**Kick-off: 4U server chassis**

Our system-builder customers sell storage servers to small firms and laboratories that keep their data in house. They want an empty 4U rackmount server chassis, with power supply, to fill with their own parts. We plan 3,000 a year.

It must take:
- an ATX or EATX board up to 305 x 330 mm and seven cards at 20.32 mm pitch, together 5 kg
- eight 3.5 inch SATA disks, 101.6 x 147 x 26.1 mm and 0.7 kg each, swapped from the front while running
- a slim optical drive, 128 x 12.7 mm
- a 700 W PS/2 supply, 86 x 150 mm and 140 mm deep

**Rack.** EIA-310: front 482 x 177 mm, slots on 465.1 x 101.6 mm, opening 450 mm. Slide rails take 10 mm a side, so nothing may exceed 430 mm across from 60 mm behind the front. Each rail has six M4 screws at 92 mm pitch, the first 99.2 mm behind the front face, at mid-height of the front. Allow 710 mm behind the rack posts and 50 mm before them. Some customers will stand it on its side under a desk.

**Use.** It runs day and night at 0 to 40 °C in dusty rooms; disks must stay below 60 °C. It must survive a 10 g shock with disks fitted. Disks and buttons are locked away from passers-by. Whatever closes the front must bear 50 N on its edge when open. Each side of the front must bear a 200 N pull. Whatever wears or clogs comes out without tools. Without board and disks it weighs at most 20 kg.

**Cost.** €230 from our works, supply included.

**Means.** We have sheet-metal, press, welding, machining, powder-coating, moulding and electronics shops. Outside suppliers do castings, extrusions, plating, springs, rubber, foam, cables and turned parts.

## Design

I start with what the brief loads onto the box. Eight disks weigh 5.6 kg. At 10 g each one pushes with 0.7 x 98 = 69 N, so four disks leaning on one side wall push with 275 N. The same wall carries them when the chassis stands on its side. For heat I take the full 700 W and allow the air 15 K: 700 / (1.2 x 1005 x 15) = 0.039 m³/s, about 82 CFM.

**What fits beside what**

With 1.2 mm walls the body is 426 mm wide outside and 423.6 mm inside. Board and supply side by side take 305 + 86 = 391 mm, provided the supply stands upright. Its 150 mm fits under a roof 170 mm above the floor. Lying flat it would need 305 + 150 = 455 mm. Put in front of the board, it would add its 140 mm to a chassis that already reaches 640 mm behind the posts, and the limit is 710. So it stands beside the board, on four pads pressed up from the floor.

From front to rear the order is door, disks, fans, board. The fans can't go at the rear, because supply and card field fill 395 mm of that wall and leave only 46 mm of height above the card openings.

The base is one folded piece: floor and both walls. The alternative is a flat floor under a cover that brings the walls with it. The slide rails would then hold the removable piece, and nobody could open the chassis in the rack. With the walls on the base, the cover is only a lid with shallow skirts. It measures 429.2 mm over them, which the rails just allow. Six hooks under the cover sit in wall notches. Two captive thumbscrews release it, it slides back 12 mm and lifts off.

Mass and cost choose the sheet. Base and cover together weigh about 7.4 kg at 1.2 mm, and every further 0.1 mm adds 0.6 kg. Base, cover and front are therefore 1.2 mm, rear plate and inner panels 1.0 mm, tray pans and slot covers 0.8 mm. Galvanised steel needs no paint inside, and its bare overlaps earth the inner panels; on painted pieces the earth faces are masked. Powder coating goes on the base's outside, cover, front frame, door and ears.

**Eight disks in four rows**

Three columns of disks would need about 333 mm of width and leave only 90 mm for air to the board. Two columns of four take 220 mm with their walls. Four rows at 29.5 mm pitch put the top of the cage at 146 mm, and the optical drive fits above it.

The tray has to be thin. Its pan is 0.8 mm steel with 1.0 mm dimples in the floor, so the disk's top comes to 0.8 + 1.0 + 26.1 = 27.9 mm in a 28 mm tray. The bay is 28.5 mm high. The dimples also take flush screw heads and leave air round the disk.

Each column has two walls, all four from one die, with lanced shelves 130 mm long. The shelves start 24.8 mm behind the wall's front edge. That band, cut only by the levers' windows, and 11 mm of sheet behind the shelves share the sideways weight of the disks.

A lever on each tray straddles a 3 mm strip at the front of the cage wall. Its toe draws the disk into the socket and its heel prises it out. The tip is 77 mm from the pin and the toe about 11 mm, so a plug force of 50 N takes some 7 N of hand force. A sprung catch holds the lever shut. Light pipes bring the bay lamps from the backplane to the front of the tray.

**A door that falls forward**

A door hinged at the side would swing 403 mm into the aisle. Hinged along its lower edge, it reaches out about 154 mm. It lies level when open, and the lowest tray passes 1.4 mm above the highest thing on it.

Two steel arms carry the door, and their tails stop behind the front frame at 90 degrees. With 50 N at the middle of the edge, each arm takes 25 N at 158 mm from its pivot. The upper weld tab then carries 31 N, and the rib sees 31 x 66 / 25 = 82 MPa. With the load at a corner one arm may take nearly all of it, and its rib sees up to 2 x 82 = 164 MPa. Mild steel is only sure of 140 MPa and may bend, so the arms are of HC260LA, which yields at 240 MPa or more. A keyed quarter-turn lock swings a cam up behind the frame's folded upper rail, 3.5 mm past its lower face. Buttons sit behind the door; a light guide carries six lamps through it.

**Air and fingers**

The door has 1,188 holes of 4 mm, 14,900 mm² in all, so the air passes them at 2.6 m/s. Foam lies behind them in a moulded frame held by four knurled nuts, which come off by hand with the machine running.

Three 80 mm fans would fit the same width but offer a third less area than two of 120 mm. I take the two, at 150 CFM free flow each, against a need of 82 CFM through filter and disks. They stand before a wall that closes the body from floor to cover, so little air can run back. Each hangs on a carrier with two tongues and one captive thumbscrew. The wall's grilles are 6 mm squares, and their rear face lies 5.7 mm from the blades; ISO 13857 asks for 5 mm.

Long cards end in a slotted guide behind the fan wall. A bar across the chassis presses a rubber pad 1 mm onto each full-height card of half length or more, against shock.

**Handles and ears**

The ears are 2 mm steel, one shape turned over for the other side. The handle's grip stands 34.5 mm clear of the ear, enough for fingers, and ends 44.5 mm before the rack posts. Pulled with 200 N at mid-span it sees 200 x 128 / 4 / 127 = 50 MPa. The ear's bend sees 14 MPa.

**How to make 3,000**

Panels that occur once are punched or laser cut and bent on the brake, which needs no tool of their own. That asks for one thickness and one bend radius per piece, and for holes clear of the bends. Slot covers (21,000 a year), tray pans (24,000), cage walls (12,000) and cover hooks (18,000) earn progressive dies. Tray bezels, levers and catches are moulded in flame-retardant grades, with draft and even walls. Supply, fans, guards, lock, switch, USB lead and fasteners are bought to standard faces.

**Assembly**

Rear plate and I/O bracket go into the base first, then board plate, slot covers, supply and fan wall with its fans. The cage is built outside with its backplane and lowered in. The door is riveted to the front plate, which slides in from the front, and the frame goes on over the door. Bar, cover and ears follow. The trays go in last, through the open door.

**Check against the brief**

- Board, cards, optical drive, supply: met on the drawing; a real board with a card and a real slim drive are still to be tried. A full-length card's retainer may touch the fan wall's lip; its drawing is to be laid over the lip, which needs a notch if they meet. The board plate is still to be worked out for the 5 kg of board and cards: 49 N at rest, 490 N at 10 g.
- Eight disks from the front while running: met for the mechanics; live plugging is to be tested with the backplane. A tray isn't keyed against going in upside down; pan and cage wall need a key that stops it.
- Rack front, slots and rail screws: met, with 482 x 177 mm, 465.1 x 101.6 mm, and six M4 a side at 92 mm pitch from 99.2 mm, at mid-height. Opening: met, 448 mm over the handle screws. Width along the rails: met as drawn, 429.2 mm; the 0.4 mm a side left for paint and bending must stand as a tolerance on the cover's drawing.
- Depth: met, 640 mm behind the posts and 44.5 mm before them.
- On its side: met in layout, with the ears off. The left wall has threads for feet, which aren't included; the cage wall is to be tested with the shock.
- Disks below 60 °C at 40 °C: to be tested. I estimate 58 °C for a 9 W disk that fills its envelope. The vent beside the cage has no baffle, so most air passes beside the disks. That cools the board at the disks' expense, so a baffle must be sized that turns more of it through the cage.
- Day and night in dusty rooms: not shown. The life of fans and supply at 40 °C must come from their makers, and the flow through a loaded filter is to be measured against the 82 CFM.
- 10 g: missed. I expect the cage wall to bow a few millimetres, and it may keep a set. Each wall needs upright stiffeners before and behind its shelves, worked out to take 350 N together without a set, since each tray adds some 0.2 kg to its disk; between the columns that costs width. The shock is then to be tested with disks fitted. Low-profile and short cards are held by their brackets alone, whose hold at 10 g has yet to be calculated.
- Locked front: met, by the keyed cam's 3.5 mm behind the rail.
- 50 N on the open door: met for the arms by the sums above, in the middle and at a corner; they and the frame's narrow webs are to be tested. Nothing damps the door, so letting it fall is to be tested.
- 200 N pull: met by sum, 50 MPa in a handle that yields at 235 and 14 MPa in an ear that is sure of 140, to be confirmed by a pull test.
- Service without tools: met for the filter and the supply, and for disks and fans as far as tray and carrier come out by hand; parting them from these takes a screwdriver, and whether customers accept that is still to be asked. Four screws hold the supply, and two the card bar in its way. Pan heads would need a screwdriver there too, so all six are knurled, with 10 mm heads that fingers can turn. The guards before the fans have gaps of 4 mm: ISO 13857 then asks for 2 mm, and the rings lie 5 mm from the blades. Gaps of 6.4 mm would be too wide for that distance, and only the shut cover and filled bays would protect fingers on that side. The closer rings cost some air, so the disks' temperature is to be tested with them.
- 20 kg: estimated at 17.6 kg, to be weighed.
- €230: not costed; bought parts, material and work must be added up before release. Unpainted galvanised inner sheet, one die for all cage walls, one ear for both sides and no special tools for single panels serve it.

The large galvanised sheets keep unpainted edges inside, which saves cost, but left raw they can cut whoever fits board and leads. Every edge within a hand's reach must therefore be deburred and rounded, one more operation to be specified and costed.

The model that follows still has cage walls without the upright stiffeners. They hold up its release, because the brief demands what they miss.

design.py (build123d, millimetres) builds the pieces and their assembly, and ends with product, the parts list, where each made piece names the folder of its shop programs. Its other words: bodies: what moves as one, the first standing still; joins: how the copies of a body hold; joints: a tree, each at 0 in the pose drawn; after: joints that move first; holds_by: the pair that keeps a setting, or hand, or load; lifts_off: kept on by its weight, or free to be pulled out; stops: copies that meet at the end of a range; followers: pushed along until they touch; springs: their two ends; cables: drawn only; order: each copy with the way it comes from, and how far; show: about six seconds of the product at work; stands: false if it is held, hung or bolted down; mounted: what a wall, door or bench holds; comes_out: pulls right out; pushed: stays until it is moved on; carries: the load of its use; yearly: how many are made in a year; spec: the ratings, loads, sizes and flows of such a product; turn: leaves its place by turning. Part 1 of 2:

FILE: design.py
"""4U rackmount server chassis with eight hot-swap trays behind a filtered door.

x runs from the front face to the rear, +y is the left side, z is up. Panels that occur once share the
chassis datum (front, middle, underside); repeated pieces stand about their own origin.
"""
from math import cos, radians, sin

from build123d import *


WIDTH, HEIGHT, DEPTH, BODY_HEIGHT = 426, 177, 630, 172.7
T, TI, TS = 1.2, 1, 0.8  # outer panels, inner panels, stampings; each is bent to an inside radius of one thickness
MID, SIDE, BOTTOM = HEIGHT / 2, WIDTH / 2, 2.1
TOP, FLOOR, WALL, REAR = BOTTOM + BODY_HEIGHT, BOTTOM + T, SIDE - T, DEPTH - T
ROOF = TOP - T
SIDES = (1, -1)
CLEAR = 3.8  # for an M3 screw whose thread lies beyond a bend

# Base and cover
LIP, SKIRT, COVER_FRONT, COVER_PLAY = 7, 15.3, 2.2, 0.4
RAIL_X, RAIL_Z = [99.2 + 92 * i for i in range(6)], BOTTOM + 86.4  # M4 for slide rails
HOOK_X, HOOK_Z, HOOK_WIDTH, COVER_SLIDE = (110, 320, 530), 164, 12, 12
LEDGE_Z, LEDGE_Y, BAR_X, BAR_WIDTH, SWITCH_X = 165, 203.5, 470, 30, 60
FERRULE, THUMB_TRAVEL, STANDOFF_D = 5.6, 4, 5.4  # captive thumbscrews and clinched standoffs

# Frame, door and lock
DOOR_WIDTH, DOOR_HEIGHT, DOOR_GAP = 403, 153, 2
DOOR_TOP = MID + DOOR_HEIGHT / 2
VENT_D, VENT_PITCH, VENT_COLUMNS, VENT_ROWS, VENT_Z = 4, 8, 48, 13, 77.5
LAMP_Y, LAMP_Z, LAMP_PITCH, LAMP_COUNT, LAMP_WINDOW = 45, 157.5, 9.5, 6, (6.5, 4)
STRIP_Z, STRIP_HEIGHT, FILM, BADGE, BADGE_AT = 151.5, 22, 0.5, (54, 12), (163, 153)
LOCK_Z, LOCK_ROSE, LOCK_THREAD, LOCK_FLATS, LOCK_SQUARE = 148, 24, 12, 10.6, 5
CAM_X, CAM_T, CAM_WIDTH, CAM_REACH, CAM_PLAY, CAM_WASHER = 14, 2, 14, 22.5, 0.6, 0.6
FOLD_X, FOLD_Y, RAIL_Y, STOP_X, STOP_Z = CAM_X - CAM_PLAY, 170, 196, 7.2, 163  # folds of door and frame, and the door's stops
PIVOT_X, PIVOT_Z, HUB, ARM_Y, ARM_T, ARM_PLAY = 4.6, 6.7, 3, 200, 1.5, 0.4
QUADRANT, ARM_RIB, ARM_TABS, ARM_ROOM = (50, 64), 10, [(8, 18), (124, 136)], 73  # about the pivot
RIVET_SHOULDER, RIVET_TAIL = 3.2, 2.4
FILTER, FILTER_DEPTH, FILTER_WALL, FILTER_EARS, STUD_HEAD = (386, 104), 6, 2, (240, 119), (7, 1)

# Rack ears and handles: EIA-310 19 inch rack, 4U
RACK_WIDTH, RACK_SLOTS, EAR_T, EAR_LEG = 482, (465.1, 101.6), 2, (32, 141)
EAR_SCREW_X, EAR_SCREW_PITCH = 10, 120
HANDLE_Y, HANDLE_PITCH, HANDLE_REACH, HANDLE_BEND, HANDLE_OVAL, HANDLE_EDGE = 220.5, 128, 38.5, 16, (15, 8), 3.9

# Front plate
FRONT, BUTTON_Y, USB_Y, USB_Z = 24, (-8, -20, -34), 172, 146
PANEL_Y, PANEL_Z, PANEL_SIZE, PANEL_T, STANDOFF = 18, 160, (136, 22), 1.6, 8  # indicator board
PANEL_HEADER, SWITCH_HEADER = (8, 8), (56, 8)  # on the indicator board

# Drive cage for 3.5 inch disks (SFF-8301: 101.6 x 147 x 26.1)
CAGE_Y, CAGE_Z, CAGE_HALF, CAGE_FRONT, CAGE_BACK = -80.5, 81.25, 64.75, FRONT + T, 193
COLUMN, ROW, BAY, CAGE_STRIP = 111, 29.5, 107, 3
CAGE_TOP, CAGE_BOTTOM, CAGE_LEFT = CAGE_Z + CAGE_HALF, CAGE_Z - CAGE_HALF, CAGE_Y + (COLUMN + BAY) / 2 + TI
SHELF_X, SHELF, SHELF_ROOT, WALL_SCREW_X, WALL_SCREW_Y, WALL_TAB_Z = 115, (130, 4), 0.3, (60, 170), 5.5, 1.5 * ROW
BACKPLANE, BACKPLANE_T = (220, 126), 2
SATA_AT = (-20.68, 3.5)  # SFF-8323: the plug, from the middle of the disk's underside
SATA_DATA = 12.065  # from there to the middle of its seven data contacts
POWER_AT, FAN_HEADERS, CONTROL_AT = [(-83, -35.5), (-83, -6)], [(-83, 53), (-83, 23.5)], [(-68, 53), (-68, 23.5)]  # on the backplane
OPTICAL_Y, OPTICAL_WIDTH, DISK_Y = -126.5, 128.6, -12  # slim optical drive (SFF-8552: 128 x 12.7)
OPTICAL_Z, OPTICAL_HEIGHT, OPTICAL_BODY, OPTICAL_WING_X = CAGE_TOP + 3 * TI, 12.7, 103, 155  # its body is 102.6 wide below the overhang
OPTICAL_HOLE_X, OPTICAL_HOLE_Z = (30, 113), (10.3, 3.2)  # SFF-8552: M2, behind its face; left and right, above its underside

# Tray, from the back of its bezel
TRAY_X, TRAY_WIDTH, TRAY_HEIGHT, DISK_END = 39, 106.4, 28, 150.5
SIDE_DIMPLE, FLOOR_DIMPLE = (4.8, 1.4), (4.3, 1)  # hole and height, for 6-32 (ASME B18.6.3) and M3 (ISO 7046) flat heads
DISK_Z, TRAY_END = TS + FLOOR_DIMPLE[1] - TRAY_HEIGHT / 2, CAGE_BACK - TI - 0.3 - TRAY_X
PIPE, PIPE_Y, PIPE_Z = (1.3, 2.4), TS - TRAY_WIDTH / 2, (6.6, 10.2)  # light pipes along the right wall
PIPE_GATE_X, GATE_WINDOW = TRAY_END / 2, (8, 6.4)  # in that wall, for the stubs of the pipes' gates
BEZEL, BEZEL_WALL, BOSS_Y, DRAFT = 24, 2, 18, 0.7
LEVER_AT, LEVER_SWING, LEVER_HEIGHT, LEVER_WALL, HUB_HEIGHT = (-13, 43.5), 35, 20, 2.5, 23.6
HEEL, TOE = [(-5.4, 9), (-4.2, 12.2), (-2.4, 12.2), (-2.4, 9.2)], [(2.4, 9.2), (2.4, 13), (4, 13), (5.5, 7)]  # about the pivot
LEVER_VENT, LEVER_VENTS = (18, 5), [(y, z) for y in (-13, 8, 29) for z in (-5, 5)]
CATCH_AT, CATCH_SWING, TRAY_PIN, PIN_HOLE = (-7.5, -32), 17, 3, 2.98
CATCH_PAD, CATCH_OVERLAP = 12, 3.6
TONGUE_TIP = CATCH_AT[1] - CATCH_OVERLAP / 2  # the overlap straddles the line of the catch's pin, so that the lever's pull holds it shut
SPRING_Y, SPRING_D, SPRING_WIRE, SPRING_FITTED, SPRING_FREE = (33.5, -40.5), 5, 0.5, 9, 16
SEAT_X = -BEZEL_WALL - SPRING_FITTED

# Fan wall for two 120 mm fans (holes on 105)
FAN_WALL, FAN_WALL_Z, FAN_Y, FAN_Z, FAN, FAN_DEPTH, FAN_HOLES = 250, (12, 152), (130, 2), 82, 120, 25, 105
FAN_X, GUIDE_X, TONGUE_Y, GRILLE, GRILLE_PITCH = FAN_WALL - FAN_DEPTH, 264, 40, 6, 7.2
GROMMET_HOLE, GROMMETS = 38, [(FAN_WALL, -165, 58), (FAN_WALL, -110, 118)]

# ATX/EATX board, port window 158.75 x 44.45, seven slots at 20.32, PS/2 supply 86 x 150
IO_X, DATUM_Y, PLATE_Z = 609, 187.1, BOTTOM + STANDOFF
POST, SILL_Z = 7, 15.5  # the sill of the rear opening lies below the port window
BOARD_Z = PLATE_Z + TI + POST + 1.6
FINGERS_Z = BOARD_Z + 3.4  # PCI Express: the floor of the slot, from which a card's tab and top edge are measured
SHELF_Z, CARD_TOP, SLOT_Y = FINGERS_Z + 104.9, FINGERS_Z + 111.15, [DATUM_Y + 3.05 - 20.32 * i for i in range(7)]
PAD_X, PAD_Z, PAD_NECK, PAD_SQUEEZE = 447, 150, (8, 6), 1  # rubber pads over the cards
CARD_Y, SLOT_SCREW = [y - 7.15 for y in SLOT_Y], (5.08, -9.21)  # PCI Express: a card and its screw, from the middle of its bracket
PSU, PSU_Y, PSU_Z = (140, 86, 150), -162.5, FLOOR + 3
PSU_HOLES = [(37, 144), (37, 6), (-27, 144), (-37, 30)]
DSUB_9, DSUB_25 = (20.5, 25), (42.5, 47)  # cut-out and screw pitch

UP, DOWN, FORWARD, BACK, LEFT, RIGHT = (0, 0, 1), (0, 0, -1), (-1, 0, 0), (1, 0, 0), (0, 1, 0), (0, -1, 0)


def seats(way, points):
    """Places of fasteners: the origin under the head, z the way that it comes from."""
    return [Plane(point, z_dir=way).location for point in points]


def on_walls(points, y=SIDE):
    return [seat for s in SIDES for seat in seats((0, s, 0), [(x, s * y, z) for x, z in points])]


COLUMN_Y = [CAGE_Y + s * COLUMN / 2 for s in SIDES]
CAGE_WALLS = [Location((0, y + s * BAY / 2, CAGE_Z), (90 + 90 * s, 0, 0)) for y in COLUMN_Y for s in SIDES]
WALL_SCREW_LINES = [y + s * (BAY / 2 - WALL_SCREW_Y) for y in COLUMN_Y for s in SIDES]
BAYS = [Pos(TRAY_X, y, CAGE_Z + (1 - row) * ROW + TI / 2 + TRAY_HEIGHT / 2) for y in COLUMN_Y for row in range(4)]
SOCKETS = [(bay.position.Y - CAGE_Y + SATA_AT[0], bay.position.Z - CAGE_Z + DISK_Z + SATA_AT[1]) for bay in BAYS]
HOSTS = [(11, y + 19.5) if x > 0 else (x + SATA_DATA, y + 7.5) for x, y in SOCKETS]  # all to the right of the fans
FANS = [Plane((FAN_X, y, FAN_Z), RIGHT, FORWARD).location for y in FAN_Y]

FLUSH = {  # countersunk M3
    "frame": on_walls([(14, MID + dz) for dz in (-45, 0, 45)]),
    "fan wall": on_walls([(243, MID + dz) for dz in (-40, 40)]),
    "rear": on_walls([(622, z) for z in (21.5, 83.5, 145.5)]),
    "cage high": seats(RIGHT, [(x, -SIDE, 140.5) for x in (78, 198)]),
    "cage low": seats(RIGHT, [(x, -SIDE, 22) for x in (78, 198)]),
    "cage foot": seats(DOWN, [(x, CAGE_LEFT + 10, BOTTOM) for x in (60, 190)]),
    "front foot": seats(DOWN, [(FRONT + 8, y, BOTTOM) for y in (-150, 0, 150)]),
    "rear foot": seats(DOWN, [(621.5, y, BOTTOM) for y in (-80, 40, 160)]),
    "cage lid": seats(UP, [(x, y, CAGE_TOP + TI) for x in WALL_SCREW_X for y in WALL_SCREW_LINES]),
    "cage floor": seats(DOWN, [(x, y, CAGE_BOTTOM - TI) for x in WALL_SCREW_X for y in WALL_SCREW_LINES]),
}
PAN = {  # pan head M3
    "io": seats(BACK, [(REAR, y, z) for y in (-98, -1, 96, 193) for z in (SILL_Z - 4, SHELF_Z + 7)]),
    "slots": seats(UP, [(IO_X + SLOT_SCREW[0], y + SLOT_SCREW[1], SHELF_Z + TS) for y in SLOT_Y]),
    "plate": seats(UP, [(x, y, PLATE_Z + TI) for x in (320, 545) for y in (-70, 40, 165)]),
    "panel": seats(BACK, [(FRONT + STANDOFF + PANEL_T, PANEL_Y + dy, LAMP_Z) for dy in (-63, -10, 63)]),
    "usb": seats(FORWARD, [(FRONT, USB_Y + s * 24, USB_Z) for s in SIDES]),
    "disk": seats(UP, [(x, DISK_Y + s * 16, CAGE_TOP + 2 * TI) for x in (56, 174) for s in SIDES]),
    "optical": seats(UP, [(OPTICAL_WING_X, OPTICAL_Y + s * 70, CAGE_TOP + 2 * TI) for s in SIDES]),
    "blank": [seat for s in SIDES for seat in seats((0, s, 0), [(34, OPTICAL_Y + s * (OPTICAL_WIDTH / 2 + TI), CAGE_TOP + 9)])],
    "cam": seats(BACK, [(CAM_X + CAM_T + CAM_WASHER, 0, LOCK_Z)]),
}
BACKPLANE_SCREWS = seats(BACK, [(CAGE_BACK + BACKPLANE_T, y, CAGE_Z + s * WALL_TAB_Z) for y in WALL_SCREW_LINES for s in SIDES])
TAPPING = {  # thread-forming
    **{n: [bay * seat for seat in seats(BACK, [(TS, s * BOSS_Y, 0) for s in SIDES])] for n, bay in enumerate(BAYS, 1)},
    "guide": seats(FORWARD, [(FAN_WALL, FAN_Y[0] + s * 64, FAN_Z + dz) for s in SIDES for dz in (-48, 48)]),
}
THUMB = {
    "cover": seats(BACK, [(DEPTH, s * 164, 167) for s in SIDES]),
    "fans": seats(UP, [(FAN_WALL + 7, y, FAN_WALL_Z[1] + TI) for y in FAN_Y]),
}
STANDOFFS = {
    "floor": [Pos(0, 0, -TI - STANDOFF) * seat for seat in PAN["plate"]],
    "panel": [Pos(-STANDOFF - PANEL_T, 0, 0) * seat for seat in PAN["panel"]],
}
POSTS = seats(UP, [(IO_X - 12.27 - (dx or first), DATUM_Y - dy, PLATE_Z + TI)  # the ATX and EATX hole pattern
                   for dx in (0, 154.94, 227.33, 312.42) for dy, first in ((0, 0), (124.46, 0), (281.94, 22.86))])
PADS = [Pos(PAD_X, y, PAD_Z) for y in CARD_Y]
EAR_POINTS = [(EAR_SCREW_X, MID + s * EAR_SCREW_PITCH / 2) for s in SIDES]
EAR_SCREWS, EAR_NUTS = on_walls(EAR_POINTS, SIDE + EAR_T), [seat * Rot(180, 0, 0) for seat in on_walls(EAR_POINTS, WALL - T)]
EARS = [Location((0, s * SIDE, MID), (90 - 90 * s, 0, 0)) for s in SIDES]
HANDLE_SEATS = seats(BACK, [(EAR_T, HANDLE_Y - SIDE, s * HANDLE_PITCH / 2) for s in SIDES])
PSU_SCREWS = seats(BACK, [(REAR, PSU_Y + y, PSU_Z + z) for y, z in PSU_HOLES])
BAR_SCREWS = seats(UP, [(BAR_X, s * LEDGE_Y, LEDGE_Z + TI) for s in SIDES])
HOOKS = [Location((x, 0, HOOK_Z), (0, 0, 90 - 90 * s)) * Pos(0, SIDE) for s in SIDES for x in HOOK_X]
FILTER_STUDS = seats(BACK, [(T, p.position.X, VENT_Z + p.position.Y) for p in GridLocations(*FILTER_EARS, 2, 2)])
FAN_CORNERS = GridLocations(FAN_HOLES, FAN_HOLES, 2, 2).locations
PANEL = Plane((FRONT + STANDOFF + PANEL_T, PANEL_Y, PANEL_Z), RIGHT, FORWARD).location
BOARD = Plane((CAGE_BACK, CAGE_Y, CAGE_Z), LEFT, BACK).location
PLUG_X, PLUG_Y, ATX_PLUG_AT = 335, (-40, -10, 20, 75, 105, 135), (400, -60)  # leads lie ready on the board plate
LAMPS = GridLocations(LAMP_PITCH, 0, LAMP_COUNT, 1).locations


def front(x):
    return Plane.YZ.offset(x)


def side(y):
    """Sketches in x and z; extrudes toward -y."""
    return Plane.XZ.offset(-y)


def level(z):
    return Plane.XY.offset(z)


def on_door(x, y, z):
    """Place of a piece that faces out of the front."""
    return Plane((x, y, z), RIGHT, FORWARD).location


def bent(plane, length, corners, t, r=None):
    """Sheet whose middle runs through square corners; their inside radius is r, or one thickness."""
    r = r or t
    points = [Vector(corner) for corner in corners]
    normals = [(b - a).normalized().cross(Vector(UP)) * t / 2 for a, b in zip(points, points[1:])]
    shifts = [normals[0], *(a + b for a, b in zip(normals, normals[1:])), normals[-1]]
    right, left = ([p + s * shift for p, shift in zip(points, shifts)] for s in SIDES)
    with BuildSketch(plane) as section:
        Polygon(*right, *reversed(left), align=None)
        for a, b, *pair in zip(normals, normals[1:], left[1:], right[1:]):
            for corner, radius in zip(pair, (r, r + t) if a.cross(b).Z > 0 else (r + t, r)):
                fillet(section.vertices().sort_by_distance(corner)[0], radius)
    extrude(section.sketch, length, plane.z_dir)


def block(x, y, z, mode=Mode.ADD):
    """A box between pairs of coordinates."""
    add(Solid.make_box(*(abs(b - a) for a, b in (x, y, z)), Plane((min(x), min(y), min(z)))), mode=mode)


def cut(x, y, z):
    block(x, y, z, Mode.SUBTRACT)


def holes(places, d, reach=4):
    add([place * Solid.make_cylinder(d / 2, 2 * reach, level(-reach)) for place in places], mode=Mode.SUBTRACT)


def perforate(plane, places, outline, t):
    """A field of like holes through the sheet that lies on a plane."""
    punch = Solid.extrude(Face(outline), (0, 0, t))
    add([plane.location * place * punch for place in places], mode=Mode.SUBTRACT, clean=False)


def countersinks(places):
    """For the undercut head of a flush M3 screw."""
    holes(places, 4.6)
    add([place * Solid.make_cone(2.3, 3, 0.7, level(-0.7)) for place in places], mode=Mode.SUBTRACT)


def collars(places, depth, d=3, t=TI):
    """Extruded and tapped holes in a sheet whose far face lies depth under the screws' heads."""
    height = {3: 1.1, 4: 1.3}[d]
    add([place * Solid.make_cylinder((d + t) / 2, height, level(-depth - height)) for place in places])
    holes(places, d, depth + height)


def embosses(places, top, height, t):
    """Flat-topped cones, pressed up from the sheet's face at each place."""
    cone = Solid.make_cone(top / 2 + height, top / 2, height)
    add([place * cone for place in places])
    add([place * Pos(0, 0, -t) * cone for place in places], mode=Mode.SUBTRACT)


def port_blanks(points, width, screws):
    """Break-out blanks for D-sub shells, each on two bridges; drawn in the sketch that pierces a plate."""
    with Locations(points):
        Trapezoid(width, 11.5, 80, rotation=180)
        Trapezoid(width - 2.9, 9.1, 80, rotation=180, mode=Mode.SUBTRACT)
        Rectangle(width, 1.5, mode=Mode.SUBTRACT)
        with GridLocations(screws, 0, 2, 1):
            Circle(1.55)


def make_base():
    with BuildPart() as base:
        y, z = SIDE - T / 2, ROOF - T / 2
        bent(front(T), REAR - T, [(SIDE - LIP, z), (y, z), (y, BOTTOM + T / 2), (-y, BOTTOM + T / 2), (-y, z), (LIP - SIDE, z)], T)
        for s in SIDES:
            wall, r = (s * (SIDE - LIP), s * SIDE), HOOK_WIDTH / 2
            for x in HOOK_X:  # notches for the cover's hooks
                cut((x - r - 0.5, x + COVER_SLIDE + r), wall, (HOOK_Z - 1.8, HOOK_Z + T / 2 + 0.6))
                cut((x + COVER_SLIDE - r - 1.5, x + COVER_SLIDE + r), wall, (HOOK_Z, ROOF))
            cut((233, FAN_WALL + 3), wall, (ROOF - 5, ROOF))  # the fan wall drops through here
            cut((REAR - 2, REAR), wall, (ROOF - 3, ROOF))  # room for the cover's rear bend
        for x, width, s in ((BAR_X, BAR_WIDTH, 1), (BAR_X, BAR_WIDTH, -1), (SWITCH_X, 20, 1)):  # ledges
            cut((x - width / 2 - 2, x + width / 2 + 2), (s * (SIDE - LIP), s * SIDE), (LEDGE_Z - 4, ROOF))
            bent(front(x - width / 2), width, [(s * y, LEDGE_Z - 6), (s * y, LEDGE_Z - T / 2), (s * (SIDE - 16), LEDGE_Z - T / 2)], T)
        embosses([Pos(x, PSU_Y + s * 22, FLOOR) for x in (510, 600) for s in SIDES], 16, PSU_Z - FLOOR, T)  # pads under the supply
        countersinks([seat for name, places in FLUSH.items() if name not in ("cage lid", "cage floor") for seat in places])
        collars(on_walls([(x, RAIL_Z) for x in RAIL_X]), T, 4, T)
        collars(seats(LEFT, [(x, SIDE, MID + s * 50) for x in (56, 574) for s in SIDES]), T, 4, T)  # tower feet
        collars(BAR_SCREWS, TI + T, t=T)
        holes(EAR_SCREWS, 5)
        holes(STANDOFFS["floor"], STANDOFF_D)
        holes([Pos(SWITCH_X, LEDGE_Y, LEDGE_Z)], 6.2)
    return base.part


def make_cover():
    with BuildPart() as cover:
        y, z = SIDE + COVER_PLAY + T / 2, TOP - T / 2
        bent(front(COVER_FRONT), DEPTH - 2 * T - COVER_FRONT, [(y, TOP - SKIRT), (y, z), (-y, z), (-y, TOP - SKIRT)], T)
        bent(side(WALL), 2 * WALL, [(DEPTH - 10, z), (DEPTH - T / 2, z), (DEPTH - T / 2, TOP - SKIRT)], T)
        holes(THUMB["cover"], FERRULE)
    return cover.part


def make_cover_hook():
    """From the tip of its tongue; the foot is welded under the cover."""
    with BuildPart() as hook:
        foot = ROOF - T / 2 - HOOK_Z
        bent(front(-HOOK_WIDTH / 2), HOOK_WIDTH, [(0, 0), (-LIP - 2, 0), (-LIP - 2, foot), (-LIP - 24, foot)], T)
    return hook.part

def make_front_frame():
    """Its top and bottom rails are folded back out of the window; the lock's cam catches behind the upper fold."""
    with BuildPart() as frame:
        flange, y = 164, WALL - T / 2
        with BuildSketch(front(0)):
            with Locations((0, MID)):
                RectangleRounded(WIDTH, HEIGHT, 2)
                with GridLocations(WIDTH, 0, 2, 1):
                    Rectangle(9, flange + 3, mode=Mode.SUBTRACT)  # bend reliefs
        extrude(amount=T)
        bent(level(MID - flange / 2), flange, [(20, y), (T / 2, y), (T / 2, -y), (20, -y)], T)
        with BuildSketch(front(0)):
            with Locations((0, MID)):
                RectangleRounded(DOOR_WIDTH + 2 * DOOR_GAP, DOOR_HEIGHT + 2 * DOOR_GAP, 2)
        extrude(amount=T, mode=Mode.SUBTRACT)
        for s in SIDES:
            edge = MID + s * (DOOR_HEIGHT / 2 + DOOR_GAP)
            cut((0, T), (-RAIL_Y - T, RAIL_Y + T), (edge, edge + s * 2.5 * T))  # bend reliefs
            bent(side(RAIL_Y), 2 * RAIL_Y, [(T / 2, edge + s * 4 * T), (T / 2, edge + s * T / 2), (STOP_X - 0.5, edge + s * T / 2)], T)
        block((STOP_X - 1, FOLD_X), (-FOLD_Y, FOLD_Y), (DOOR_TOP + DOOR_GAP, DOOR_TOP + DOOR_GAP + T))
        holes(FLUSH["frame"], CLEAR)
        holes(EAR_NUTS, 5.4)
    return frame.part

def make_door():
    """Its top edge is folded back, which stiffens it; the ends of the fold shut on two stops."""
    z = DOOR_TOP - T / 2
    with BuildPart() as door:
        bent(side(DOOR_WIDTH / 2), DOOR_WIDTH, [(T / 2, DOOR_TOP - DOOR_HEIGHT), (T / 2, z), (STOP_X, z)], T)
        block((STOP_X, FOLD_X), (-FOLD_Y, FOLD_Y), (DOOR_TOP - T, DOOR_TOP))
        fillet(door.edges().filter_by(Axis.X).group_by(Axis.Z)[0], 2)
        with BuildSketch(front(0)):
            with Locations((0, LOCK_Z)):
                Circle(LOCK_THREAD / 2 + 0.2)
                Rectangle(LOCK_FLATS + 0.4, 2 * LOCK_THREAD, mode=Mode.INTERSECT)  # flats that key the lock
            with Locations((LAMP_Y, LAMP_Z)), Locations(LAMPS):
                Rectangle(*LAMP_WINDOW)
        extrude(amount=T, mode=Mode.SUBTRACT)
        vents = [p for fewer in (0, 1) for p in GridLocations(VENT_PITCH, VENT_PITCH, VENT_COLUMNS - fewer, VENT_ROWS - fewer)]
        perforate(front(0), [Pos(0, VENT_Z) * p for p in vents], Wire.make_circle(VENT_D / 2), T)
    return door.part


def make_door_strip():
    """Self-adhesive film along the top of the door."""
    with BuildPart() as strip:
        with BuildSketch() as outline:
            Rectangle(DOOR_WIDTH, STRIP_HEIGHT)
            fillet(outline.vertices().group_by(Axis.Y)[-1], 2)
            with Locations((0, LOCK_Z - STRIP_Z)):
                Circle(LOCK_ROSE / 2 + 0.2, mode=Mode.SUBTRACT)
            with Locations((-LAMP_Y, LAMP_Z - STRIP_Z)), Locations(LAMPS):
                Rectangle(*LAMP_WINDOW, mode=Mode.SUBTRACT)
        extrude(amount=FILM)
    return strip.part


def make_badge():
    with BuildPart() as badge:
        with BuildSketch():
            RectangleRounded(*BADGE, 0.5)
        extrude(amount=FILM)
    return badge.part


def make_light_guide():
    """A flange behind the door, a lens in each window, and a bar that reaches back to each lamp."""
    with BuildPart() as guide:
        Box(LAMP_COUNT * LAMP_PITCH + 1, 8, 2, align=(Align.CENTER, Align.CENTER, Align.MAX))
        with BuildSketch(), Locations(LAMPS):
            Rectangle(LAMP_WINDOW[0] - 0.6, LAMP_WINDOW[1] - 0.6)
        extrude(amount=T + FILM)
        with BuildSketch(level(-2)), Locations(LAMPS):
            Rectangle(4, 3.2)
        extrude(amount=-16, taper=1)
    return guide.part


def make_hinge_arm(s):
    """About its pivot: a rib that is welded to the door by two tabs, and a quadrant whose tail stops behind the frame."""
    face, stop, y = T - PIVOT_X, PIVOT_X - T, s * ARM_T / 2
    edge, neck, (inner, outer), top = face + 2 * ARM_T + 1, 4.2, QUADRANT, ARM_TABS[-1][1]
    with BuildPart() as arm:
        with BuildSketch(side(max(0, s * ARM_T))):
            Circle(outer)
            Circle(inner, mode=Mode.SUBTRACT)
            with Locations((edge + 1, 7)):
                Rectangle(outer, outer, align=Align.MIN, mode=Mode.INTERSECT)
            Polygon((0, -HUB), (edge + ARM_RIB, 1 - HUB), (edge + ARM_RIB, top), (edge, top), (edge, 6.5), (neck, 6.5), (neck, HUB), (0, HUB), align=None)
            Circle(HUB)
            Circle(RIVET_SHOULDER / 2 + 0.1, mode=Mode.SUBTRACT)
        extrude(amount=ARM_T)
        for low, high in ARM_TABS:
            bent(level(low), high - low, [(face + ARM_T / 2, -s * 16), (face + ARM_T / 2, y), (edge + 1, y)], ARM_T)
        bent(front(inner + 1), outer - inner - 2, [(y, 8), (y, stop - ARM_T / 2), (s * 6.5, stop - ARM_T / 2)], ARM_T)
    return arm.part


def make_hinge_rivet(blank=False):
    """Shoulder rivet; its tail is upset behind the lug."""
    grip = ARM_T + 2 * ARM_PLAY
    with BuildPart() as rivet:
        for d, z, length in ((5.5, grip, 1.2), (RIVET_SHOULDER, 0, grip), (RIVET_TAIL, 0, -T - (2 if blank else 0.8))):
            with BuildSketch(level(z)):
                Circle(d / 2)
            extrude(amount=length)
        if not blank:
            with BuildSketch(level(-T)):
                Circle(1.9)
            extrude(amount=-0.8)
    return rivet.part


def make_lock_cam():
    """Its nose lies behind the fold of the frame's top rail; its tail is round about the spindle, and so clears the tray below."""
    with BuildPart() as cam:
        block((0, CAM_T), (-CAM_WIDTH / 2, CAM_WIDTH / 2), (0, CAM_REACH))
        chamfer(cam.edges().filter_by(Axis.X).group_by(Axis.Z)[-1], 2)
        with BuildSketch(front(0)):
            Circle(CAM_WIDTH / 2)
        extrude(amount=CAM_T)
        Box(2 * CAM_T, LOCK_SQUARE + 0.2, LOCK_SQUARE + 0.2, mode=Mode.SUBTRACT)
    return cam.part


def make_filter_frame():
    """A grid with a rim that shuts the pad in against the door."""
    w, h = FILTER
    with BuildPart() as frame:
        with BuildSketch():
            RectangleRounded(w, h, 3)
            with GridLocations(*FILTER_EARS, 2, 2):
                Circle(5)
            with GridLocations(FILTER_EARS[0], FILTER_EARS[1] - 10, 2, 2):
                Rectangle(10, 10)
            with GridLocations(63.5, 33.5, 6, 3):
                RectangleRounded(58.5, 28.5, 2, mode=Mode.SUBTRACT)
        extrude(amount=FILTER_WALL)
        rim = FILTER_DEPTH - FILTER_WALL
        with BuildSketch(level(FILTER_WALL)):
            RectangleRounded(w, h, 3)
        extrude(amount=rim, taper=1)
        with BuildSketch(level(FILTER_WALL)), GridLocations(*FILTER_EARS, 2, 2):
            Circle(STUD_HEAD[0] / 2)
        extrude(amount=rim - STUD_HEAD[1], taper=1)
        with BuildSketch(level(FILTER_WALL)):
            RectangleRounded(w - 3.6, h - 3.6, 1.2)
        extrude(amount=rim, taper=-1, mode=Mode.SUBTRACT)
        holes(GridLocations(*FILTER_EARS, 2, 2), 3.6, FILTER_DEPTH)
    return frame.part


def make_filter_pad():
    with BuildPart() as pad:
        with BuildSketch():
            RectangleRounded(FILTER[0] - 4, FILTER[1] - 4, 2)
        extrude(amount=FILTER_DEPTH - FILTER_WALL)
    return pad.part


def make_rack_ear():
    """The left ear; turned over, it is the right one."""
    reach, (leg, tall) = RACK_WIDTH / 2 - SIDE, EAR_LEG
    with BuildPart() as ear:
        with BuildSketch(front(0)) as face:
            with Locations((reach / 2, 0)):
                Rectangle(reach, HEIGHT)
            fillet(face.vertices().group_by(Axis.X)[-1], 4)
            Rectangle(4 * EAR_T + 2, tall + 2 * EAR_T, mode=Mode.SUBTRACT)
            with Locations([(RACK_SLOTS[0] / 2 - SIDE, s * RACK_SLOTS[1] / 2) for s in SIDES]):
                SlotOverall(10, 7, mode=Mode.SUBTRACT)
        extrude(amount=EAR_T)
        bent(level(-tall / 2), tall, [(EAR_T / 2, 8), (EAR_T / 2, EAR_T / 2), (2 * EAR_T + 1, EAR_T / 2)], EAR_T)
        with BuildSketch(side(EAR_T)) as lugs:
            with Locations((leg / 2 + EAR_T, 0)):
                Rectangle(leg - 2 * EAR_T, tall)
            with Locations((leg, 0)):
                Rectangle(2 * (leg - EAR_SCREW_X), 66, mode=Mode.SUBTRACT)
            fillet(lugs.vertices().group_by(Axis.X)[-1], 5)
            with Locations((EAR_SCREW_X, 0)):
                Circle(4.5, mode=Mode.SUBTRACT)
        extrude(amount=EAR_T)
        holes([*HANDLE_SEATS, *seats(LEFT, [(x, 0, z - MID) for x, z in EAR_POINTS])], 4.5, EAR_T)
    return ear.part


def make_handle():
    with BuildPart() as handle:
        z = HANDLE_PITCH / 2
        with BuildLine(Plane.XZ):
            FilletPolyline((0, z), (-HANDLE_REACH, z), (-HANDLE_REACH, -z), (0, -z), radius=HANDLE_BEND)
        with BuildSketch(front(0)), Locations((0, z)):
            RectangleRounded(*HANDLE_OVAL, HANDLE_EDGE)
        sweep()
        with Locations(seats(BACK, [(0, 0, z), (0, 0, -z)])):
            Hole(2, 12)  # M4
    return handle.part


def make_front_plate():
    """Two lips at its top stop the door; two lugs carry the hinges, whose quadrants pass its lower corners."""
    x, lip, lug = FRONT + T / 2, STOP_X + T / 2, ARM_Y - ARM_PLAY - T / 2
    with BuildPart() as plate:
        bent(side(196), 392, [(lip, STOP_Z), (lip, ROOF - T / 2), (x, ROOF - T / 2), (x, FLOOR + T / 2), (FRONT + 14, FLOOR + T / 2)], T)
        cut((STOP_X, STOP_X + 2.5 * T), (-FOLD_Y - 2, FOLD_Y + 2), (STOP_Z, ROOF))
        y = WALL - 1.5 * T
        bent(level(ARM_ROOM), MID + 52.5 - ARM_ROOM, [(7, y), (x, y), (x, -y), (7, -y)], T)
        block((FRONT, FRONT + T), (1.5 * T - y, y - 1.5 * T), (ARM_ROOM, STOP_Z))
        bent(level(7.5), 12.5, [(FRONT - 4, lug), (x, lug), (x, -lug), (FRONT - 4, -lug)], T)
        for s in SIDES:
            block((7, FRONT - 3), (s * y - T / 2, s * y + T / 2), (MID - 52.5, ARM_ROOM))
            with BuildSketch(side(s * lug + T / 2)):
                Polygon((PIVOT_X, PIVOT_Z - HUB), (FRONT - 8, PIVOT_Z - HUB + 1), (FRONT - 4, 7.5), (FRONT - 4, 20), (FRONT - 8, 20),
                        (PIVOT_X + 3, PIVOT_Z + HUB), (PIVOT_X, PIVOT_Z + HUB), align=None)
                with Locations((PIVOT_X, PIVOT_Z)):
                    Circle(HUB)
                    Circle(RIVET_TAIL / 2 + 0.05, mode=Mode.SUBTRACT)
            extrude(amount=T)
        with BuildSketch(front(FRONT)):
            with Locations((CAGE_Y + 1.5, CAGE_Z)):  # with room on the left for the levers' heels
                Rectangle(COLUMN + BAY + 5, 4 * ROW + 2)
            with Locations((OPTICAL_Y, OPTICAL_Z + OPTICAL_HEIGHT / 2)):
                Rectangle(OPTICAL_WIDTH + 1, 14)
            with Locations((USB_Y, USB_Z)), GridLocations(17, 0, 2, 1):
                Rectangle(14, 7)  # USB type A
            with Locations((LAMP_Y, LAMP_Z)), Locations(LAMPS):
                Circle(2.8)
            with Locations([(y, LAMP_Z) for y in BUTTON_Y]):
                Rectangle(7, 7)
        extrude(amount=T, mode=Mode.SUBTRACT)
        collars(FLUSH["frame"], 3 * T, t=T)
        collars(FLUSH["front foot"], 2 * T, t=T)
        holes(PAN["usb"], 3.4)
        holes(STANDOFFS["panel"], STANDOFF_D)
        vents = [Pos(at) * p for at in ((110, 78), (117, 82)) for p in GridLocations(14, 8, 9, 14)]
        perforate(front(FRONT), vents, Wire.make_polygon([p.position for p in PolarLocations(3.25 / cos(radians(30)), 6)]), T)
    return plate.part


def make_indicator_board():
    with BuildPart() as board:
        with BuildSketch():
            Rectangle(*PANEL_SIZE)
            with Locations([(PANEL_Y - seat.position.Y, seat.position.Z - PANEL_Z) for seat in PAN["panel"]]):
                Circle(1.6, mode=Mode.SUBTRACT)
        extrude(amount=PANEL_T)
    return board.part


def make_cage_wall(lanced=True):
    """One side of a column of bays: unbroken lanced shelves, and for each tray a window for its lever's toe and a tab that stops it.
    The band before the shelves, cut only by these windows, and the sheet behind them share the disks' weight sideways;
    for a 10 g shock the wall still lacks upright stiffeners."""
    with BuildPart() as wall:
        z, along = CAGE_HALF - TI / 2, (SHELF_X - SHELF[0] / 2, SHELF_X + SHELF[0] / 2)
        bent(front(CAGE_FRONT), CAGE_BACK - 2 * TI - CAGE_FRONT, [(11, z), (-TI / 2, z), (-TI / 2, -z), (11, -z)], TI)
        for row in range(4):
            bent(level((row - 1.5) * ROW - 4.5), 9, [(CAGE_BACK - 5, -TI / 2), (CAGE_BACK - TI / 2, -TI / 2), (CAGE_BACK - TI / 2, 9.7)], TI)
        for s in SIDES:
            collars(seats((0, 0, s), [(x, WALL_SCREW_Y, s * CAGE_HALF) for x in WALL_SCREW_X]), TI)
            collars(seats(BACK, [(CAGE_BACK, WALL_SCREW_Y, s * WALL_TAB_Z)]), TI)
        for z, way in shelves() if lanced else []:
            cut(along, (-TI, 0), (z - way * TI, z + way * SHELF[1]))
            bent(front(along[0]), SHELF[0], [(-TI / 2, z - way * TI), (-TI / 2, z), (SHELF[1] - TI / 2, z)], TI, SHELF_ROOT)
        with BuildSketch(side(0)), Locations((CAGE_FRONT + CAGE_STRIP, 0)), GridLocations(0, ROW, 1, 4):
            Rectangle(8, 14, align=(Align.MIN, Align.CENTER))
        extrude(amount=TI, mode=Mode.SUBTRACT)
    return wall.part


def shelves():
    """Root of each shelf, and the way that its opening lies from there."""
    return [(level * ROW, -1 if level > 0 else 1) for level in range(-2, 3)]


def make_cage_lid():
    with BuildPart() as lid:
        y, z = TI / 2 - WALL, CAGE_TOP + TI / 2
        bent(front(CAGE_FRONT + 0.3), 179.5, [(y, z - 12), (y, z), (CAGE_LEFT + 1, z)], TI)
        countersinks(FLUSH["cage lid"])
        collars(FLUSH["cage high"], T + TI)
        collars(PAN["disk"] + PAN["optical"], 2 * TI)
    return lid.part


def make_cage_floor():
    with BuildPart() as floor:
        y, z, leg = TI / 2 - WALL, CAGE_BOTTOM - TI / 2, CAGE_LEFT + 2.5
        bent(front(45), 160, [(y, z + 12), (y, z), (leg, z), (leg, FLOOR + TI / 2), (leg + 13.5, FLOOR + TI / 2)], TI)
        cut((0, ARM_ROOM - 1), (-WALL, 3 - ARM_Y), (0, CAGE_Z))  # room for the right quadrant
        countersinks(FLUSH["cage floor"])
        collars(FLUSH["cage low"] + FLUSH["cage foot"], T + TI)
    return floor.part


def make_backplane():
    with BuildPart() as board:
        with BuildSketch():
            Rectangle(*BACKPLANE)
            with Locations([(seat.position.Y - CAGE_Y, seat.position.Z - CAGE_Z) for seat in BACKPLANE_SCREWS]):
                Circle(1.6, mode=Mode.SUBTRACT)
            with Locations([(y - CAGE_Y + 23, 0) for y in COLUMN_Y]), GridLocations(0, ROW, 1, 5):
                RectangleRounded(38, 22, 3, mode=Mode.SUBTRACT)  # in line with the air gaps above and below the disks
        extrude(amount=BACKPLANE_T)
    return board.part


def make_disk_bracket():
    """For one 2.5 inch disk (SFF-8201: 69.85 wide, side holes 76.6 apart); it is screwed down beyond the disk's ends."""
    with BuildPart() as bracket:
        z = CAGE_TOP + 1.5 * TI
        bent(front(50), 130, [(DISK_Y - 35.6, z + 12), (DISK_Y - 35.6, z), (DISK_Y + 35.6, z), (DISK_Y + 35.6, z + 12)], TI)
        holes(PAN["disk"] + seats(LEFT, [(x, DISK_Y + s * 35.6, z + 7.5) for x in (74, 150.6) for s in SIDES]), 3.4)
    return bracket.part


def make_optical_bracket():
    """The drive's right side overhangs the low flange; the ear in front of that takes the blank's screw."""
    with BuildPart() as bracket:
        z, (right, left) = CAGE_TOP + 1.5 * TI, (OPTICAL_Y + s * (OPTICAL_WIDTH + TI) / 2 for s in (-1, 1))
        low, sheet, start, end = left - OPTICAL_BODY - TI, (z - TI / 2, z + TI / 2), FRONT + 2, OPTICAL_WING_X - 12
        bent(front(start), end - start, [(low + 3, z), (left, z), (left, z + 15)], TI)
        bent(front(start), 16, [(right, z + 13), (right, z), (low + 3, z)], TI)
        bent(front(start + 20), end - start - 20, [(low, z + 8), (low, z), (low + 3, z)], TI)
        block((end, OPTICAL_WING_X), (low + 3, left - 3), sheet)
        block((OPTICAL_WING_X - 8, OPTICAL_WING_X + 8), (OPTICAL_Y - 76, OPTICAL_Y + 76), sheet)
        holes(PAN["optical"] + PAN["blank"], 3.4)
        holes(seats(LEFT, [(FRONT + x, y, OPTICAL_Z + dz) for x in OPTICAL_HOLE_X for y, dz in zip((left, low), OPTICAL_HOLE_Z)]), 2.4)
    return bracket.part


def make_optical_blank():
    with BuildPart() as blank:
        right, left = (OPTICAL_Y + s * (OPTICAL_WIDTH - TI) / 2 for s in (-1, 1))
        bent(level(CAGE_TOP + 3), 12, [(40, right), (FRONT + TI / 2, right), (FRONT + TI / 2, left), (40, left)], TI)
        collars(PAN["blank"], 2 * TI)
    return blank.part


def make_tray_pan():
    """Dimples take the screws' heads and leave air round the disk: in the sides for a 3.5 inch disk (SFF-8301), in the floor for a 2.5 inch one (SFF-8201)."""
    y, z, top = (TRAY_WIDTH - TS) / 2, (TS - TRAY_HEIGHT) / 2, TRAY_HEIGHT / 2
    sides = [seat for s in SIDES for seat in seats((0, -s, 0), [(DISK_END - x, s * (y - TS / 2), DISK_Z + 6.35) for x in (28.5, 130.1)])]
    floor = [Pos(DISK_END - x, dy - 50.8, z + TS / 2) for x in (14, 90.6) for dy in (4.07, 65.79)]
    with BuildPart() as pan:
        bent(front(2 * TS), TRAY_END - 2 * TS, [(y, top), (y, z), (-y, z), (-y, top)], TS)
        chamfer(pan.edges().filter_by(Axis.Y).group_by(Axis.Z)[-1].group_by(Axis.X)[-1], 2.5)  # lead-in
        for s in SIDES:
            bent(side(s * (BOSS_Y + 6) + 14), 28, [(5, z), (TS / 2, z), (TS / 2, 4.5)], TS)
            block((0, 2 * TS), (s * y - TS / 2, s * y + TS / 2), (z + 3 * TS, top))  # the bezel pushes on the side walls
        holes(seats(BACK, [(0, s * BOSS_Y, 0) for s in SIDES]), 3.2)
        for places, (hole, height) in ((sides, SIDE_DIMPLE), (floor, FLOOR_DIMPLE)):
            embosses(places, hole + 2 * TS, height, TS)
            holes(places, hole)
        holes([Pos(x, dy, z) for x in (30, 82, 112) for dy in (-24, 2, 30)], 18)
        with BuildSketch(side(PIPE_Y)), Locations((PIPE_GATE_X, sum(PIPE_Z) / 2 - PIPE[1] / 4)):
            RectangleRounded(*GATE_WINDOW, 1)
        extrude(amount=TS, mode=Mode.SUBTRACT)
    return pan.part


def make_tray_light_pipe():
    """From a lamp on the backplane, between disk and wall; two slopes step its light into the bezel."""
    outer, inner, end = PIPE_Y, PIPE_Y + PIPE[0], TRAY_END - 0.2
    with BuildPart() as pipe:
        with BuildSketch():
            Polygon((end, outer), (end, inner), (3, inner), (0.4, outer + 3.4), (0.5 - BEZEL, outer + 3.4), (0.5 - BEZEL, outer + 1.4),
                    (0.2, outer + 1.4), (2, outer), align=None)
        extrude(amount=PIPE[1] / 2, both=True)
    return pipe.part

def make_tray_bezel():
    """An open box for lever and catch; the lever's fork passes out through its left wall, and its toe stops flat on a wedge."""
    w, h = TRAY_WIDTH - 2 * BEZEL_WALL, TRAY_HEIGHT - 2 * BEZEL_WALL
    (x, y), swing, back = LEVER_AT, radians(LEVER_SWING), front(-BEZEL_WALL)
    tip, root = ((x + u * cos(swing) + v * sin(swing), y - u * sin(swing) + v * cos(swing)) for u, v in TOE[2:])
    with BuildPart() as bezel:
        with BuildSketch(front(0)):
            RectangleRounded(TRAY_WIDTH, TRAY_HEIGHT, 0.8)
        extrude(amount=-BEZEL, taper=DRAFT)
        with BuildSketch(back):
            Rectangle(w, h)
        extrude(amount=-BEZEL, taper=-DRAFT, mode=Mode.SUBTRACT)
        with BuildSketch(side(TRAY_WIDTH / 2)):  # flares the mouth, to lead the lever in
            Polygon((-BEZEL, h / 2 + 1), (-BEZEL, -h / 2 - 1), (2 - BEZEL, -h / 2), (2 - BEZEL, h / 2), align=None)
        extrude(amount=TRAY_WIDTH - 2 * BEZEL_WALL, mode=Mode.SUBTRACT)
        with BuildSketch(back), Locations((w / 2, 0)):
            Rectangle(8, h)
        extrude(amount=-BEZEL, taper=-DRAFT, mode=Mode.SUBTRACT)
        with BuildSketch():
            Polygon(root, (-1, root[1] - 0.5), (-1, tip[1]), tip, align=None)
        extrude(amount=h / 2 + 0.5, both=True)
        with BuildSketch(back), GridLocations(2 * BOSS_Y, 0, 2, 1):
            Circle(3)
        extrude(amount=-SPRING_FITTED, taper=1)
        with BuildSketch(back), Locations([(y, 0) for y in SPRING_Y]):
            Circle(1.9)
        extrude(amount=-2.5)
        with BuildSketch(front(0)):
            with GridLocations(0, 5.5, 1, 4):
                Rectangle(20, 3.5)
            with Locations((30, 0), (-32, 0)), GridLocations(0, 16, 1, 2):
                Rectangle(30, 4.5)
            with Locations((1.2 - w / 2, sum(PIPE_Z) / 2)):
                Rectangle(2.4, PIPE_Z[1] - PIPE_Z[0] + PIPE[1] + 0.4)  # for the light pipes
        extrude(amount=-BEZEL_WALL, mode=Mode.SUBTRACT)
        with BuildSketch(front(0)), GridLocations(2 * BOSS_Y, 0, 2, 1):
            Circle(1.28)
        extrude(amount=SEAT_X, taper=0.5, mode=Mode.SUBTRACT)
        holes(Locations(LEVER_AT, CATCH_AT), PIN_HOLE, TRAY_HEIGHT)
    return bezel.part


def drafted(corners, height):
    """An outline that leaves both halves of the mould."""
    with BuildSketch() as outline:
        Polygon(*corners, align=None)
    extrude(outline.sketch, height / 2, both=True, taper=DRAFT)

def hub(at):
    """An eye that turns on a tray pin; it fills the bezel's height, so that it hardly drops or tilts."""
    for d, taper, mode in ((7.4, DRAFT, Mode.ADD), (TRAY_PIN + 0.15, -0.55, Mode.SUBTRACT)):
        with BuildSketch() as outline, Locations(at):
            Circle(d / 2)
        extrude(outline.sketch, HUB_HEIGHT / 2, both=True, taper=taper, mode=mode)


def spring_seat(corners, y):
    """A web in the parting plane, with a tongue that stands in the spring."""
    with BuildSketch() as outline:
        Polygon(*corners, align=None)
        with Locations((SEAT_X, y)):
            Rectangle(5, 3.2)
    extrude(outline.sketch, 1.1, both=True)


def make_tray_lever():
    """Its fork straddles the strip at the front of the cage wall: the toe draws the disk into its socket, the heel prises it out.
    The tongue at its tip lies behind the catch."""
    face, back, (x, y), tip = -BEZEL, LEVER_WALL - BEZEL, LEVER_AT, TONGUE_TIP
    with BuildPart() as lever:
        drafted([(face, tip + 5), (back + 0.3, tip + 5), (back + 0.3, tip), (back + 0.8, tip), (back + 2.8, tip + 2),
                 (back + 2.8, tip + 7.5), (back, tip + 7.5), (back, y - 1.25), (x, y - 1.25), (x, y + 1.25), (face, y + 1.25)], LEVER_HEIGHT)
        drafted([(x + u, y + v) for u, v in reversed([(-3, 0), *HEEL, *TOE, (3, 0)])], 12)
        holes([Pos(x, y + 5.6)], 3, LEVER_HEIGHT)  # cores the fork out
        spring_seat([(back - 1, tip + 6.8), (SEAT_X, tip + 11.8), (SEAT_X, y), (back - 1, y)], SPRING_Y[0])
        with BuildSketch(front(face)), Locations(LEVER_VENTS):
            Rectangle(*LEVER_VENT)
        extrude(amount=LEVER_WALL, mode=Mode.SUBTRACT)
        hub(LEVER_AT)
    return lever.part


def make_tray_catch():
    """A rocker: pressing its pad swings the hook off the lever. Its foot stops it both ways."""
    face, back, (x, y), swing = -BEZEL, LEVER_WALL - BEZEL, CATCH_AT, radians(CATCH_SWING)
    heel = x + (-BEZEL_WALL - x - 5 * sin(swing)) / cos(swing)
    pad, stem, hook = y - CATCH_PAD, TONGUE_TIP - 0.8, TONGUE_TIP + CATCH_OVERLAP
    with BuildPart() as catch:
        drafted([(face, pad), (back, pad), (back, stem - 2.5), (x, y - 3.6), (x, y - 1.1), (back, stem), (back, hook),
                 (back - 0.6, hook), (face, hook - 1.9)], LEVER_HEIGHT)
        drafted([(x, y - 3), (heel - 2, y - 5), (heel, y - 5), (heel, y + 3), (-BEZEL_WALL, y + 6), (-BEZEL_WALL - 2.5, y + 6), (x, y + 3)], 6)
        spring_seat([(back - 1, pad + 0.5), (SEAT_X, pad + 0.5), (SEAT_X, y - 2), (back - 1, stem - 1)], SPRING_Y[1])
        hub(CATCH_AT)
    return catch.part


def make_tray_spring():
    with BuildPart() as spring:
        with BuildSketch():
            Circle(SPRING_D / 2)
            Circle(SPRING_D / 2 - SPRING_WIRE, mode=Mode.SUBTRACT)
        extrude(amount=SPRING_FITTED)
    return spring.part


def make_fan_wall():
    """It shuts the body from floor to cover, so that air cannot run back round the fans; its top edge is turned away from the hand."""
    (low, high), x, y = FAN_WALL_Z, FAN_WALL + TI / 2, WALL - TI / 2
    with BuildPart() as wall:
        bent(side(205), 410, [(FAN_X - 8, FLOOR + 0.7), (FAN_X - 8, low + TI / 2), (x, low + TI / 2), (x, high - TI / 2),
                              (GUIDE_X + 1.5, high - TI / 2), (GUIDE_X + 1.5, ROOF - 1.7), (GUIDE_X + 6, ROOF - 1.7)], TI)
        bent(level(low + 6), high - low - 12, [(236, y), (x, y), (x, -y), (236, -y)], TI)
        with BuildSketch(level(low)), Locations([(FAN_X - TI / 2, y + s * TONGUE_Y) for y in FAN_Y for s in SIDES]):
            Rectangle(TI + 0.4, 20.4)
        extrude(amount=TI, mode=Mode.SUBTRACT)
        collars(FLUSH["fan wall"], T + TI)
        collars(THUMB["fans"], 2 * TI)
        holes(TAPPING["guide"], 3.2)
        holes(seats(BACK, GROMMETS), GROMMET_HOLE)
        grilles = [Pos(y, FAN_Z) * p for y in FAN_Y for p in GridLocations(GRILLE_PITCH, GRILLE_PITCH, 16, 16)]
        perforate(front(FAN_WALL), grilles, Wire.make_rect(GRILLE, GRILLE), TI)  # ISO 13857: squares of 6 keep a finger from blades 5 behind them
    return wall.part


def make_fan_carrier():
    """Two tongues stand in the fan wall's shelf; one thumbscrew holds the top."""
    low, high = (z - FAN_Z for z in FAN_WALL_Z)
    with BuildPart() as carrier:
        bent(front(-63), 126, [(low + TI + 0.5, TI / 2), (high + TI / 2, TI / 2), (high + TI / 2, FAN_X - GUIDE_X + 1)], TI)
        fillet(carrier.edges().filter_by(Axis.Y).group_by(Axis.Z)[0], 5)
        for s in SIDES:
            block((s * TONGUE_Y - 10, s * TONGUE_Y + 10), (low - 4, low + 2), (0, TI))
        with BuildSketch():
            RegularPolygon(FAN / 2 - 2, 8, major_radius=False, rotation=22.5)
        extrude(amount=TI, mode=Mode.SUBTRACT)
        holes(FAN_CORNERS, 5.5)
        holes([FANS[0].inverse() * THUMB["fans"][0]], FERRULE)
    return carrier.part


def make_card_guide():
    """Seven grooves for the far ends of full-length cards, on four posts."""
    posts = [(seat.position.Y, seat.position.Z) for seat in TAPPING["guide"]]
    with BuildPart() as guide:
        with BuildSketch(front(GUIDE_X)):
            with Locations((FAN_Y[0] - 2, FAN_Z)):
                RectangleRounded(144, 108, 3)
            with Locations([((a + b) / 2, FAN_Z) for a, b in zip(CARD_Y, CARD_Y[1:])]):
                RectangleRounded(13, 84, 2, mode=Mode.SUBTRACT)
        extrude(amount=2)
        with BuildSketch(front(GUIDE_X + 2)), Locations([(y + s * 1.9, FAN_Z) for y in CARD_Y for s in SIDES]):
            Rectangle(1.6, 84)
        extrude(amount=8, taper=1)
        with BuildSketch(front(GUIDE_X)), Locations(posts):
            Circle(3)
        extrude(amount=FAN_WALL + TI - GUIDE_X, taper=1)
        with BuildSketch(front(FAN_WALL + TI)), Locations(posts):
            Circle(1.2)
        extrude(amount=GUIDE_X - FAN_WALL - TI, taper=0.5, mode=Mode.SUBTRACT)
    return guide.part


def make_board_plate():
    """Its rear edge holds the tongues of the slot covers against the I/O bracket."""
    z, sheet = PLATE_Z + TI / 2, (PLATE_Z, PLATE_Z + TI)
    with BuildPart() as plate:
        bent(front(277), 323, [(-104.5, z - 6.5), (-104.5, z), (203.5, z), (203.5, z - 6.5)], TI)
        block((600, IO_X), (-103, 201), sheet)
        for y in SLOT_Y:
            cut((IO_X - 1, IO_X), (y - 5.5, y + 5.5), sheet)
        cut((385, 425), (110, 150), sheet)
        holes(PAN["plate"], CLEAR)
        collars(POSTS, TI)
    return plate.part


def make_hold_down_bar():
    """Its notched ledge holds a pad over each slot, within the length of a half-length card."""
    z, near, far = LEDGE_Z + TI / 2, BAR_X - (BAR_WIDTH - TI) / 2, BAR_X + (BAR_WIDTH - TI) / 2
    (length, width), tip, ledge = PAD_NECK, PAD_X - 7, (PAD_Z, PAD_Z + TI)
    with BuildPart() as bar:
        bent(side(195), 390, [(near, z - 12), (near, z), (far, z), (far, z - 12)], TI)
        block((near + 1.5 * TI, far - 1.5 * TI), (-210, 210), (LEDGE_Z, LEDGE_Z + TI))
        fillet([edge for edge in bar.edges().filter_by(Axis.Z) if abs(edge.center().Y) > 200], 3)
        bent(side(195), 144, [(near, z - 10), (near, PAD_Z + TI / 2), (tip, PAD_Z + TI / 2)], TI)
        for y in CARD_Y:
            cut((PAD_X - length / 2, PAD_X + length / 2), (y - width / 2, y + width / 2), ledge)
            cut((tip, PAD_X), (y + 0.5 - width / 2, y - 0.5 + width / 2), ledge)
        holes(BAR_SCREWS, CLEAR)
    return bar.part


def make_card_pad():
    """Hollow, so that it gives; its neck snaps into a notch of the bar, and its vee presses on the card's top edge."""
    (length, width), vee = PAD_NECK, CARD_TOP - PAD_SQUEEZE - PAD_Z
    half = [(7, vee - 1), (7, 0), (width / 2, 0), (width / 2, TI), (6, TI), (6, TI + 3)]
    with BuildPart() as pad:
        with BuildSketch(front(0)):
            Polygon((0, vee), *half, *[(-y, z) for y, z in reversed(half)], align=None)
            with Locations((0, vee / 2)):
                RectangleRounded(8, 10, 2, mode=Mode.SUBTRACT)
        extrude(amount=length / 2, both=True)
    return pad.part


def make_rear_plate():
    x, y = REAR - TI / 2, WALL - TI / 2
    with BuildPart() as plate:
        bent(side(205), 410, [(REAR - 8, ROOF - TI / 2), (x, ROOF - TI / 2), (x, FLOOR + TI / 2), (REAR - 13, FLOOR + TI / 2)], TI)
        bent(level(8), 161, [(REAR - 13, y), (x, y), (x, -y), (REAR - 13, -y)], TI)
        with BuildSketch(front(REAR - TI)):
            with Locations((48.5, SILL_Z)):
                Rectangle(309, SHELF_Z - 0.5 - SILL_Z, align=(Align.CENTER, Align.MIN))  # I/O bracket
            with Locations((PSU_Y, PSU_Z + 87)):
                Rectangle(79, 102)
            with Locations((PSU_Y, PSU_Z + 22)):
                Rectangle(63, 32)
            with Locations((58, 151)), GridLocations(6, 0, 44, 1):
                SlotOverall(17, 4, rotation=90)
            port_blanks([(-94, 150)], *DSUB_9)
        extrude(amount=TI, mode=Mode.SUBTRACT)
        collars(FLUSH["rear"] + FLUSH["rear foot"] + THUMB["cover"], T + TI)
        holes(PAN["io"], CLEAR)
        holes(PSU_SCREWS, 4)
    return plate.part
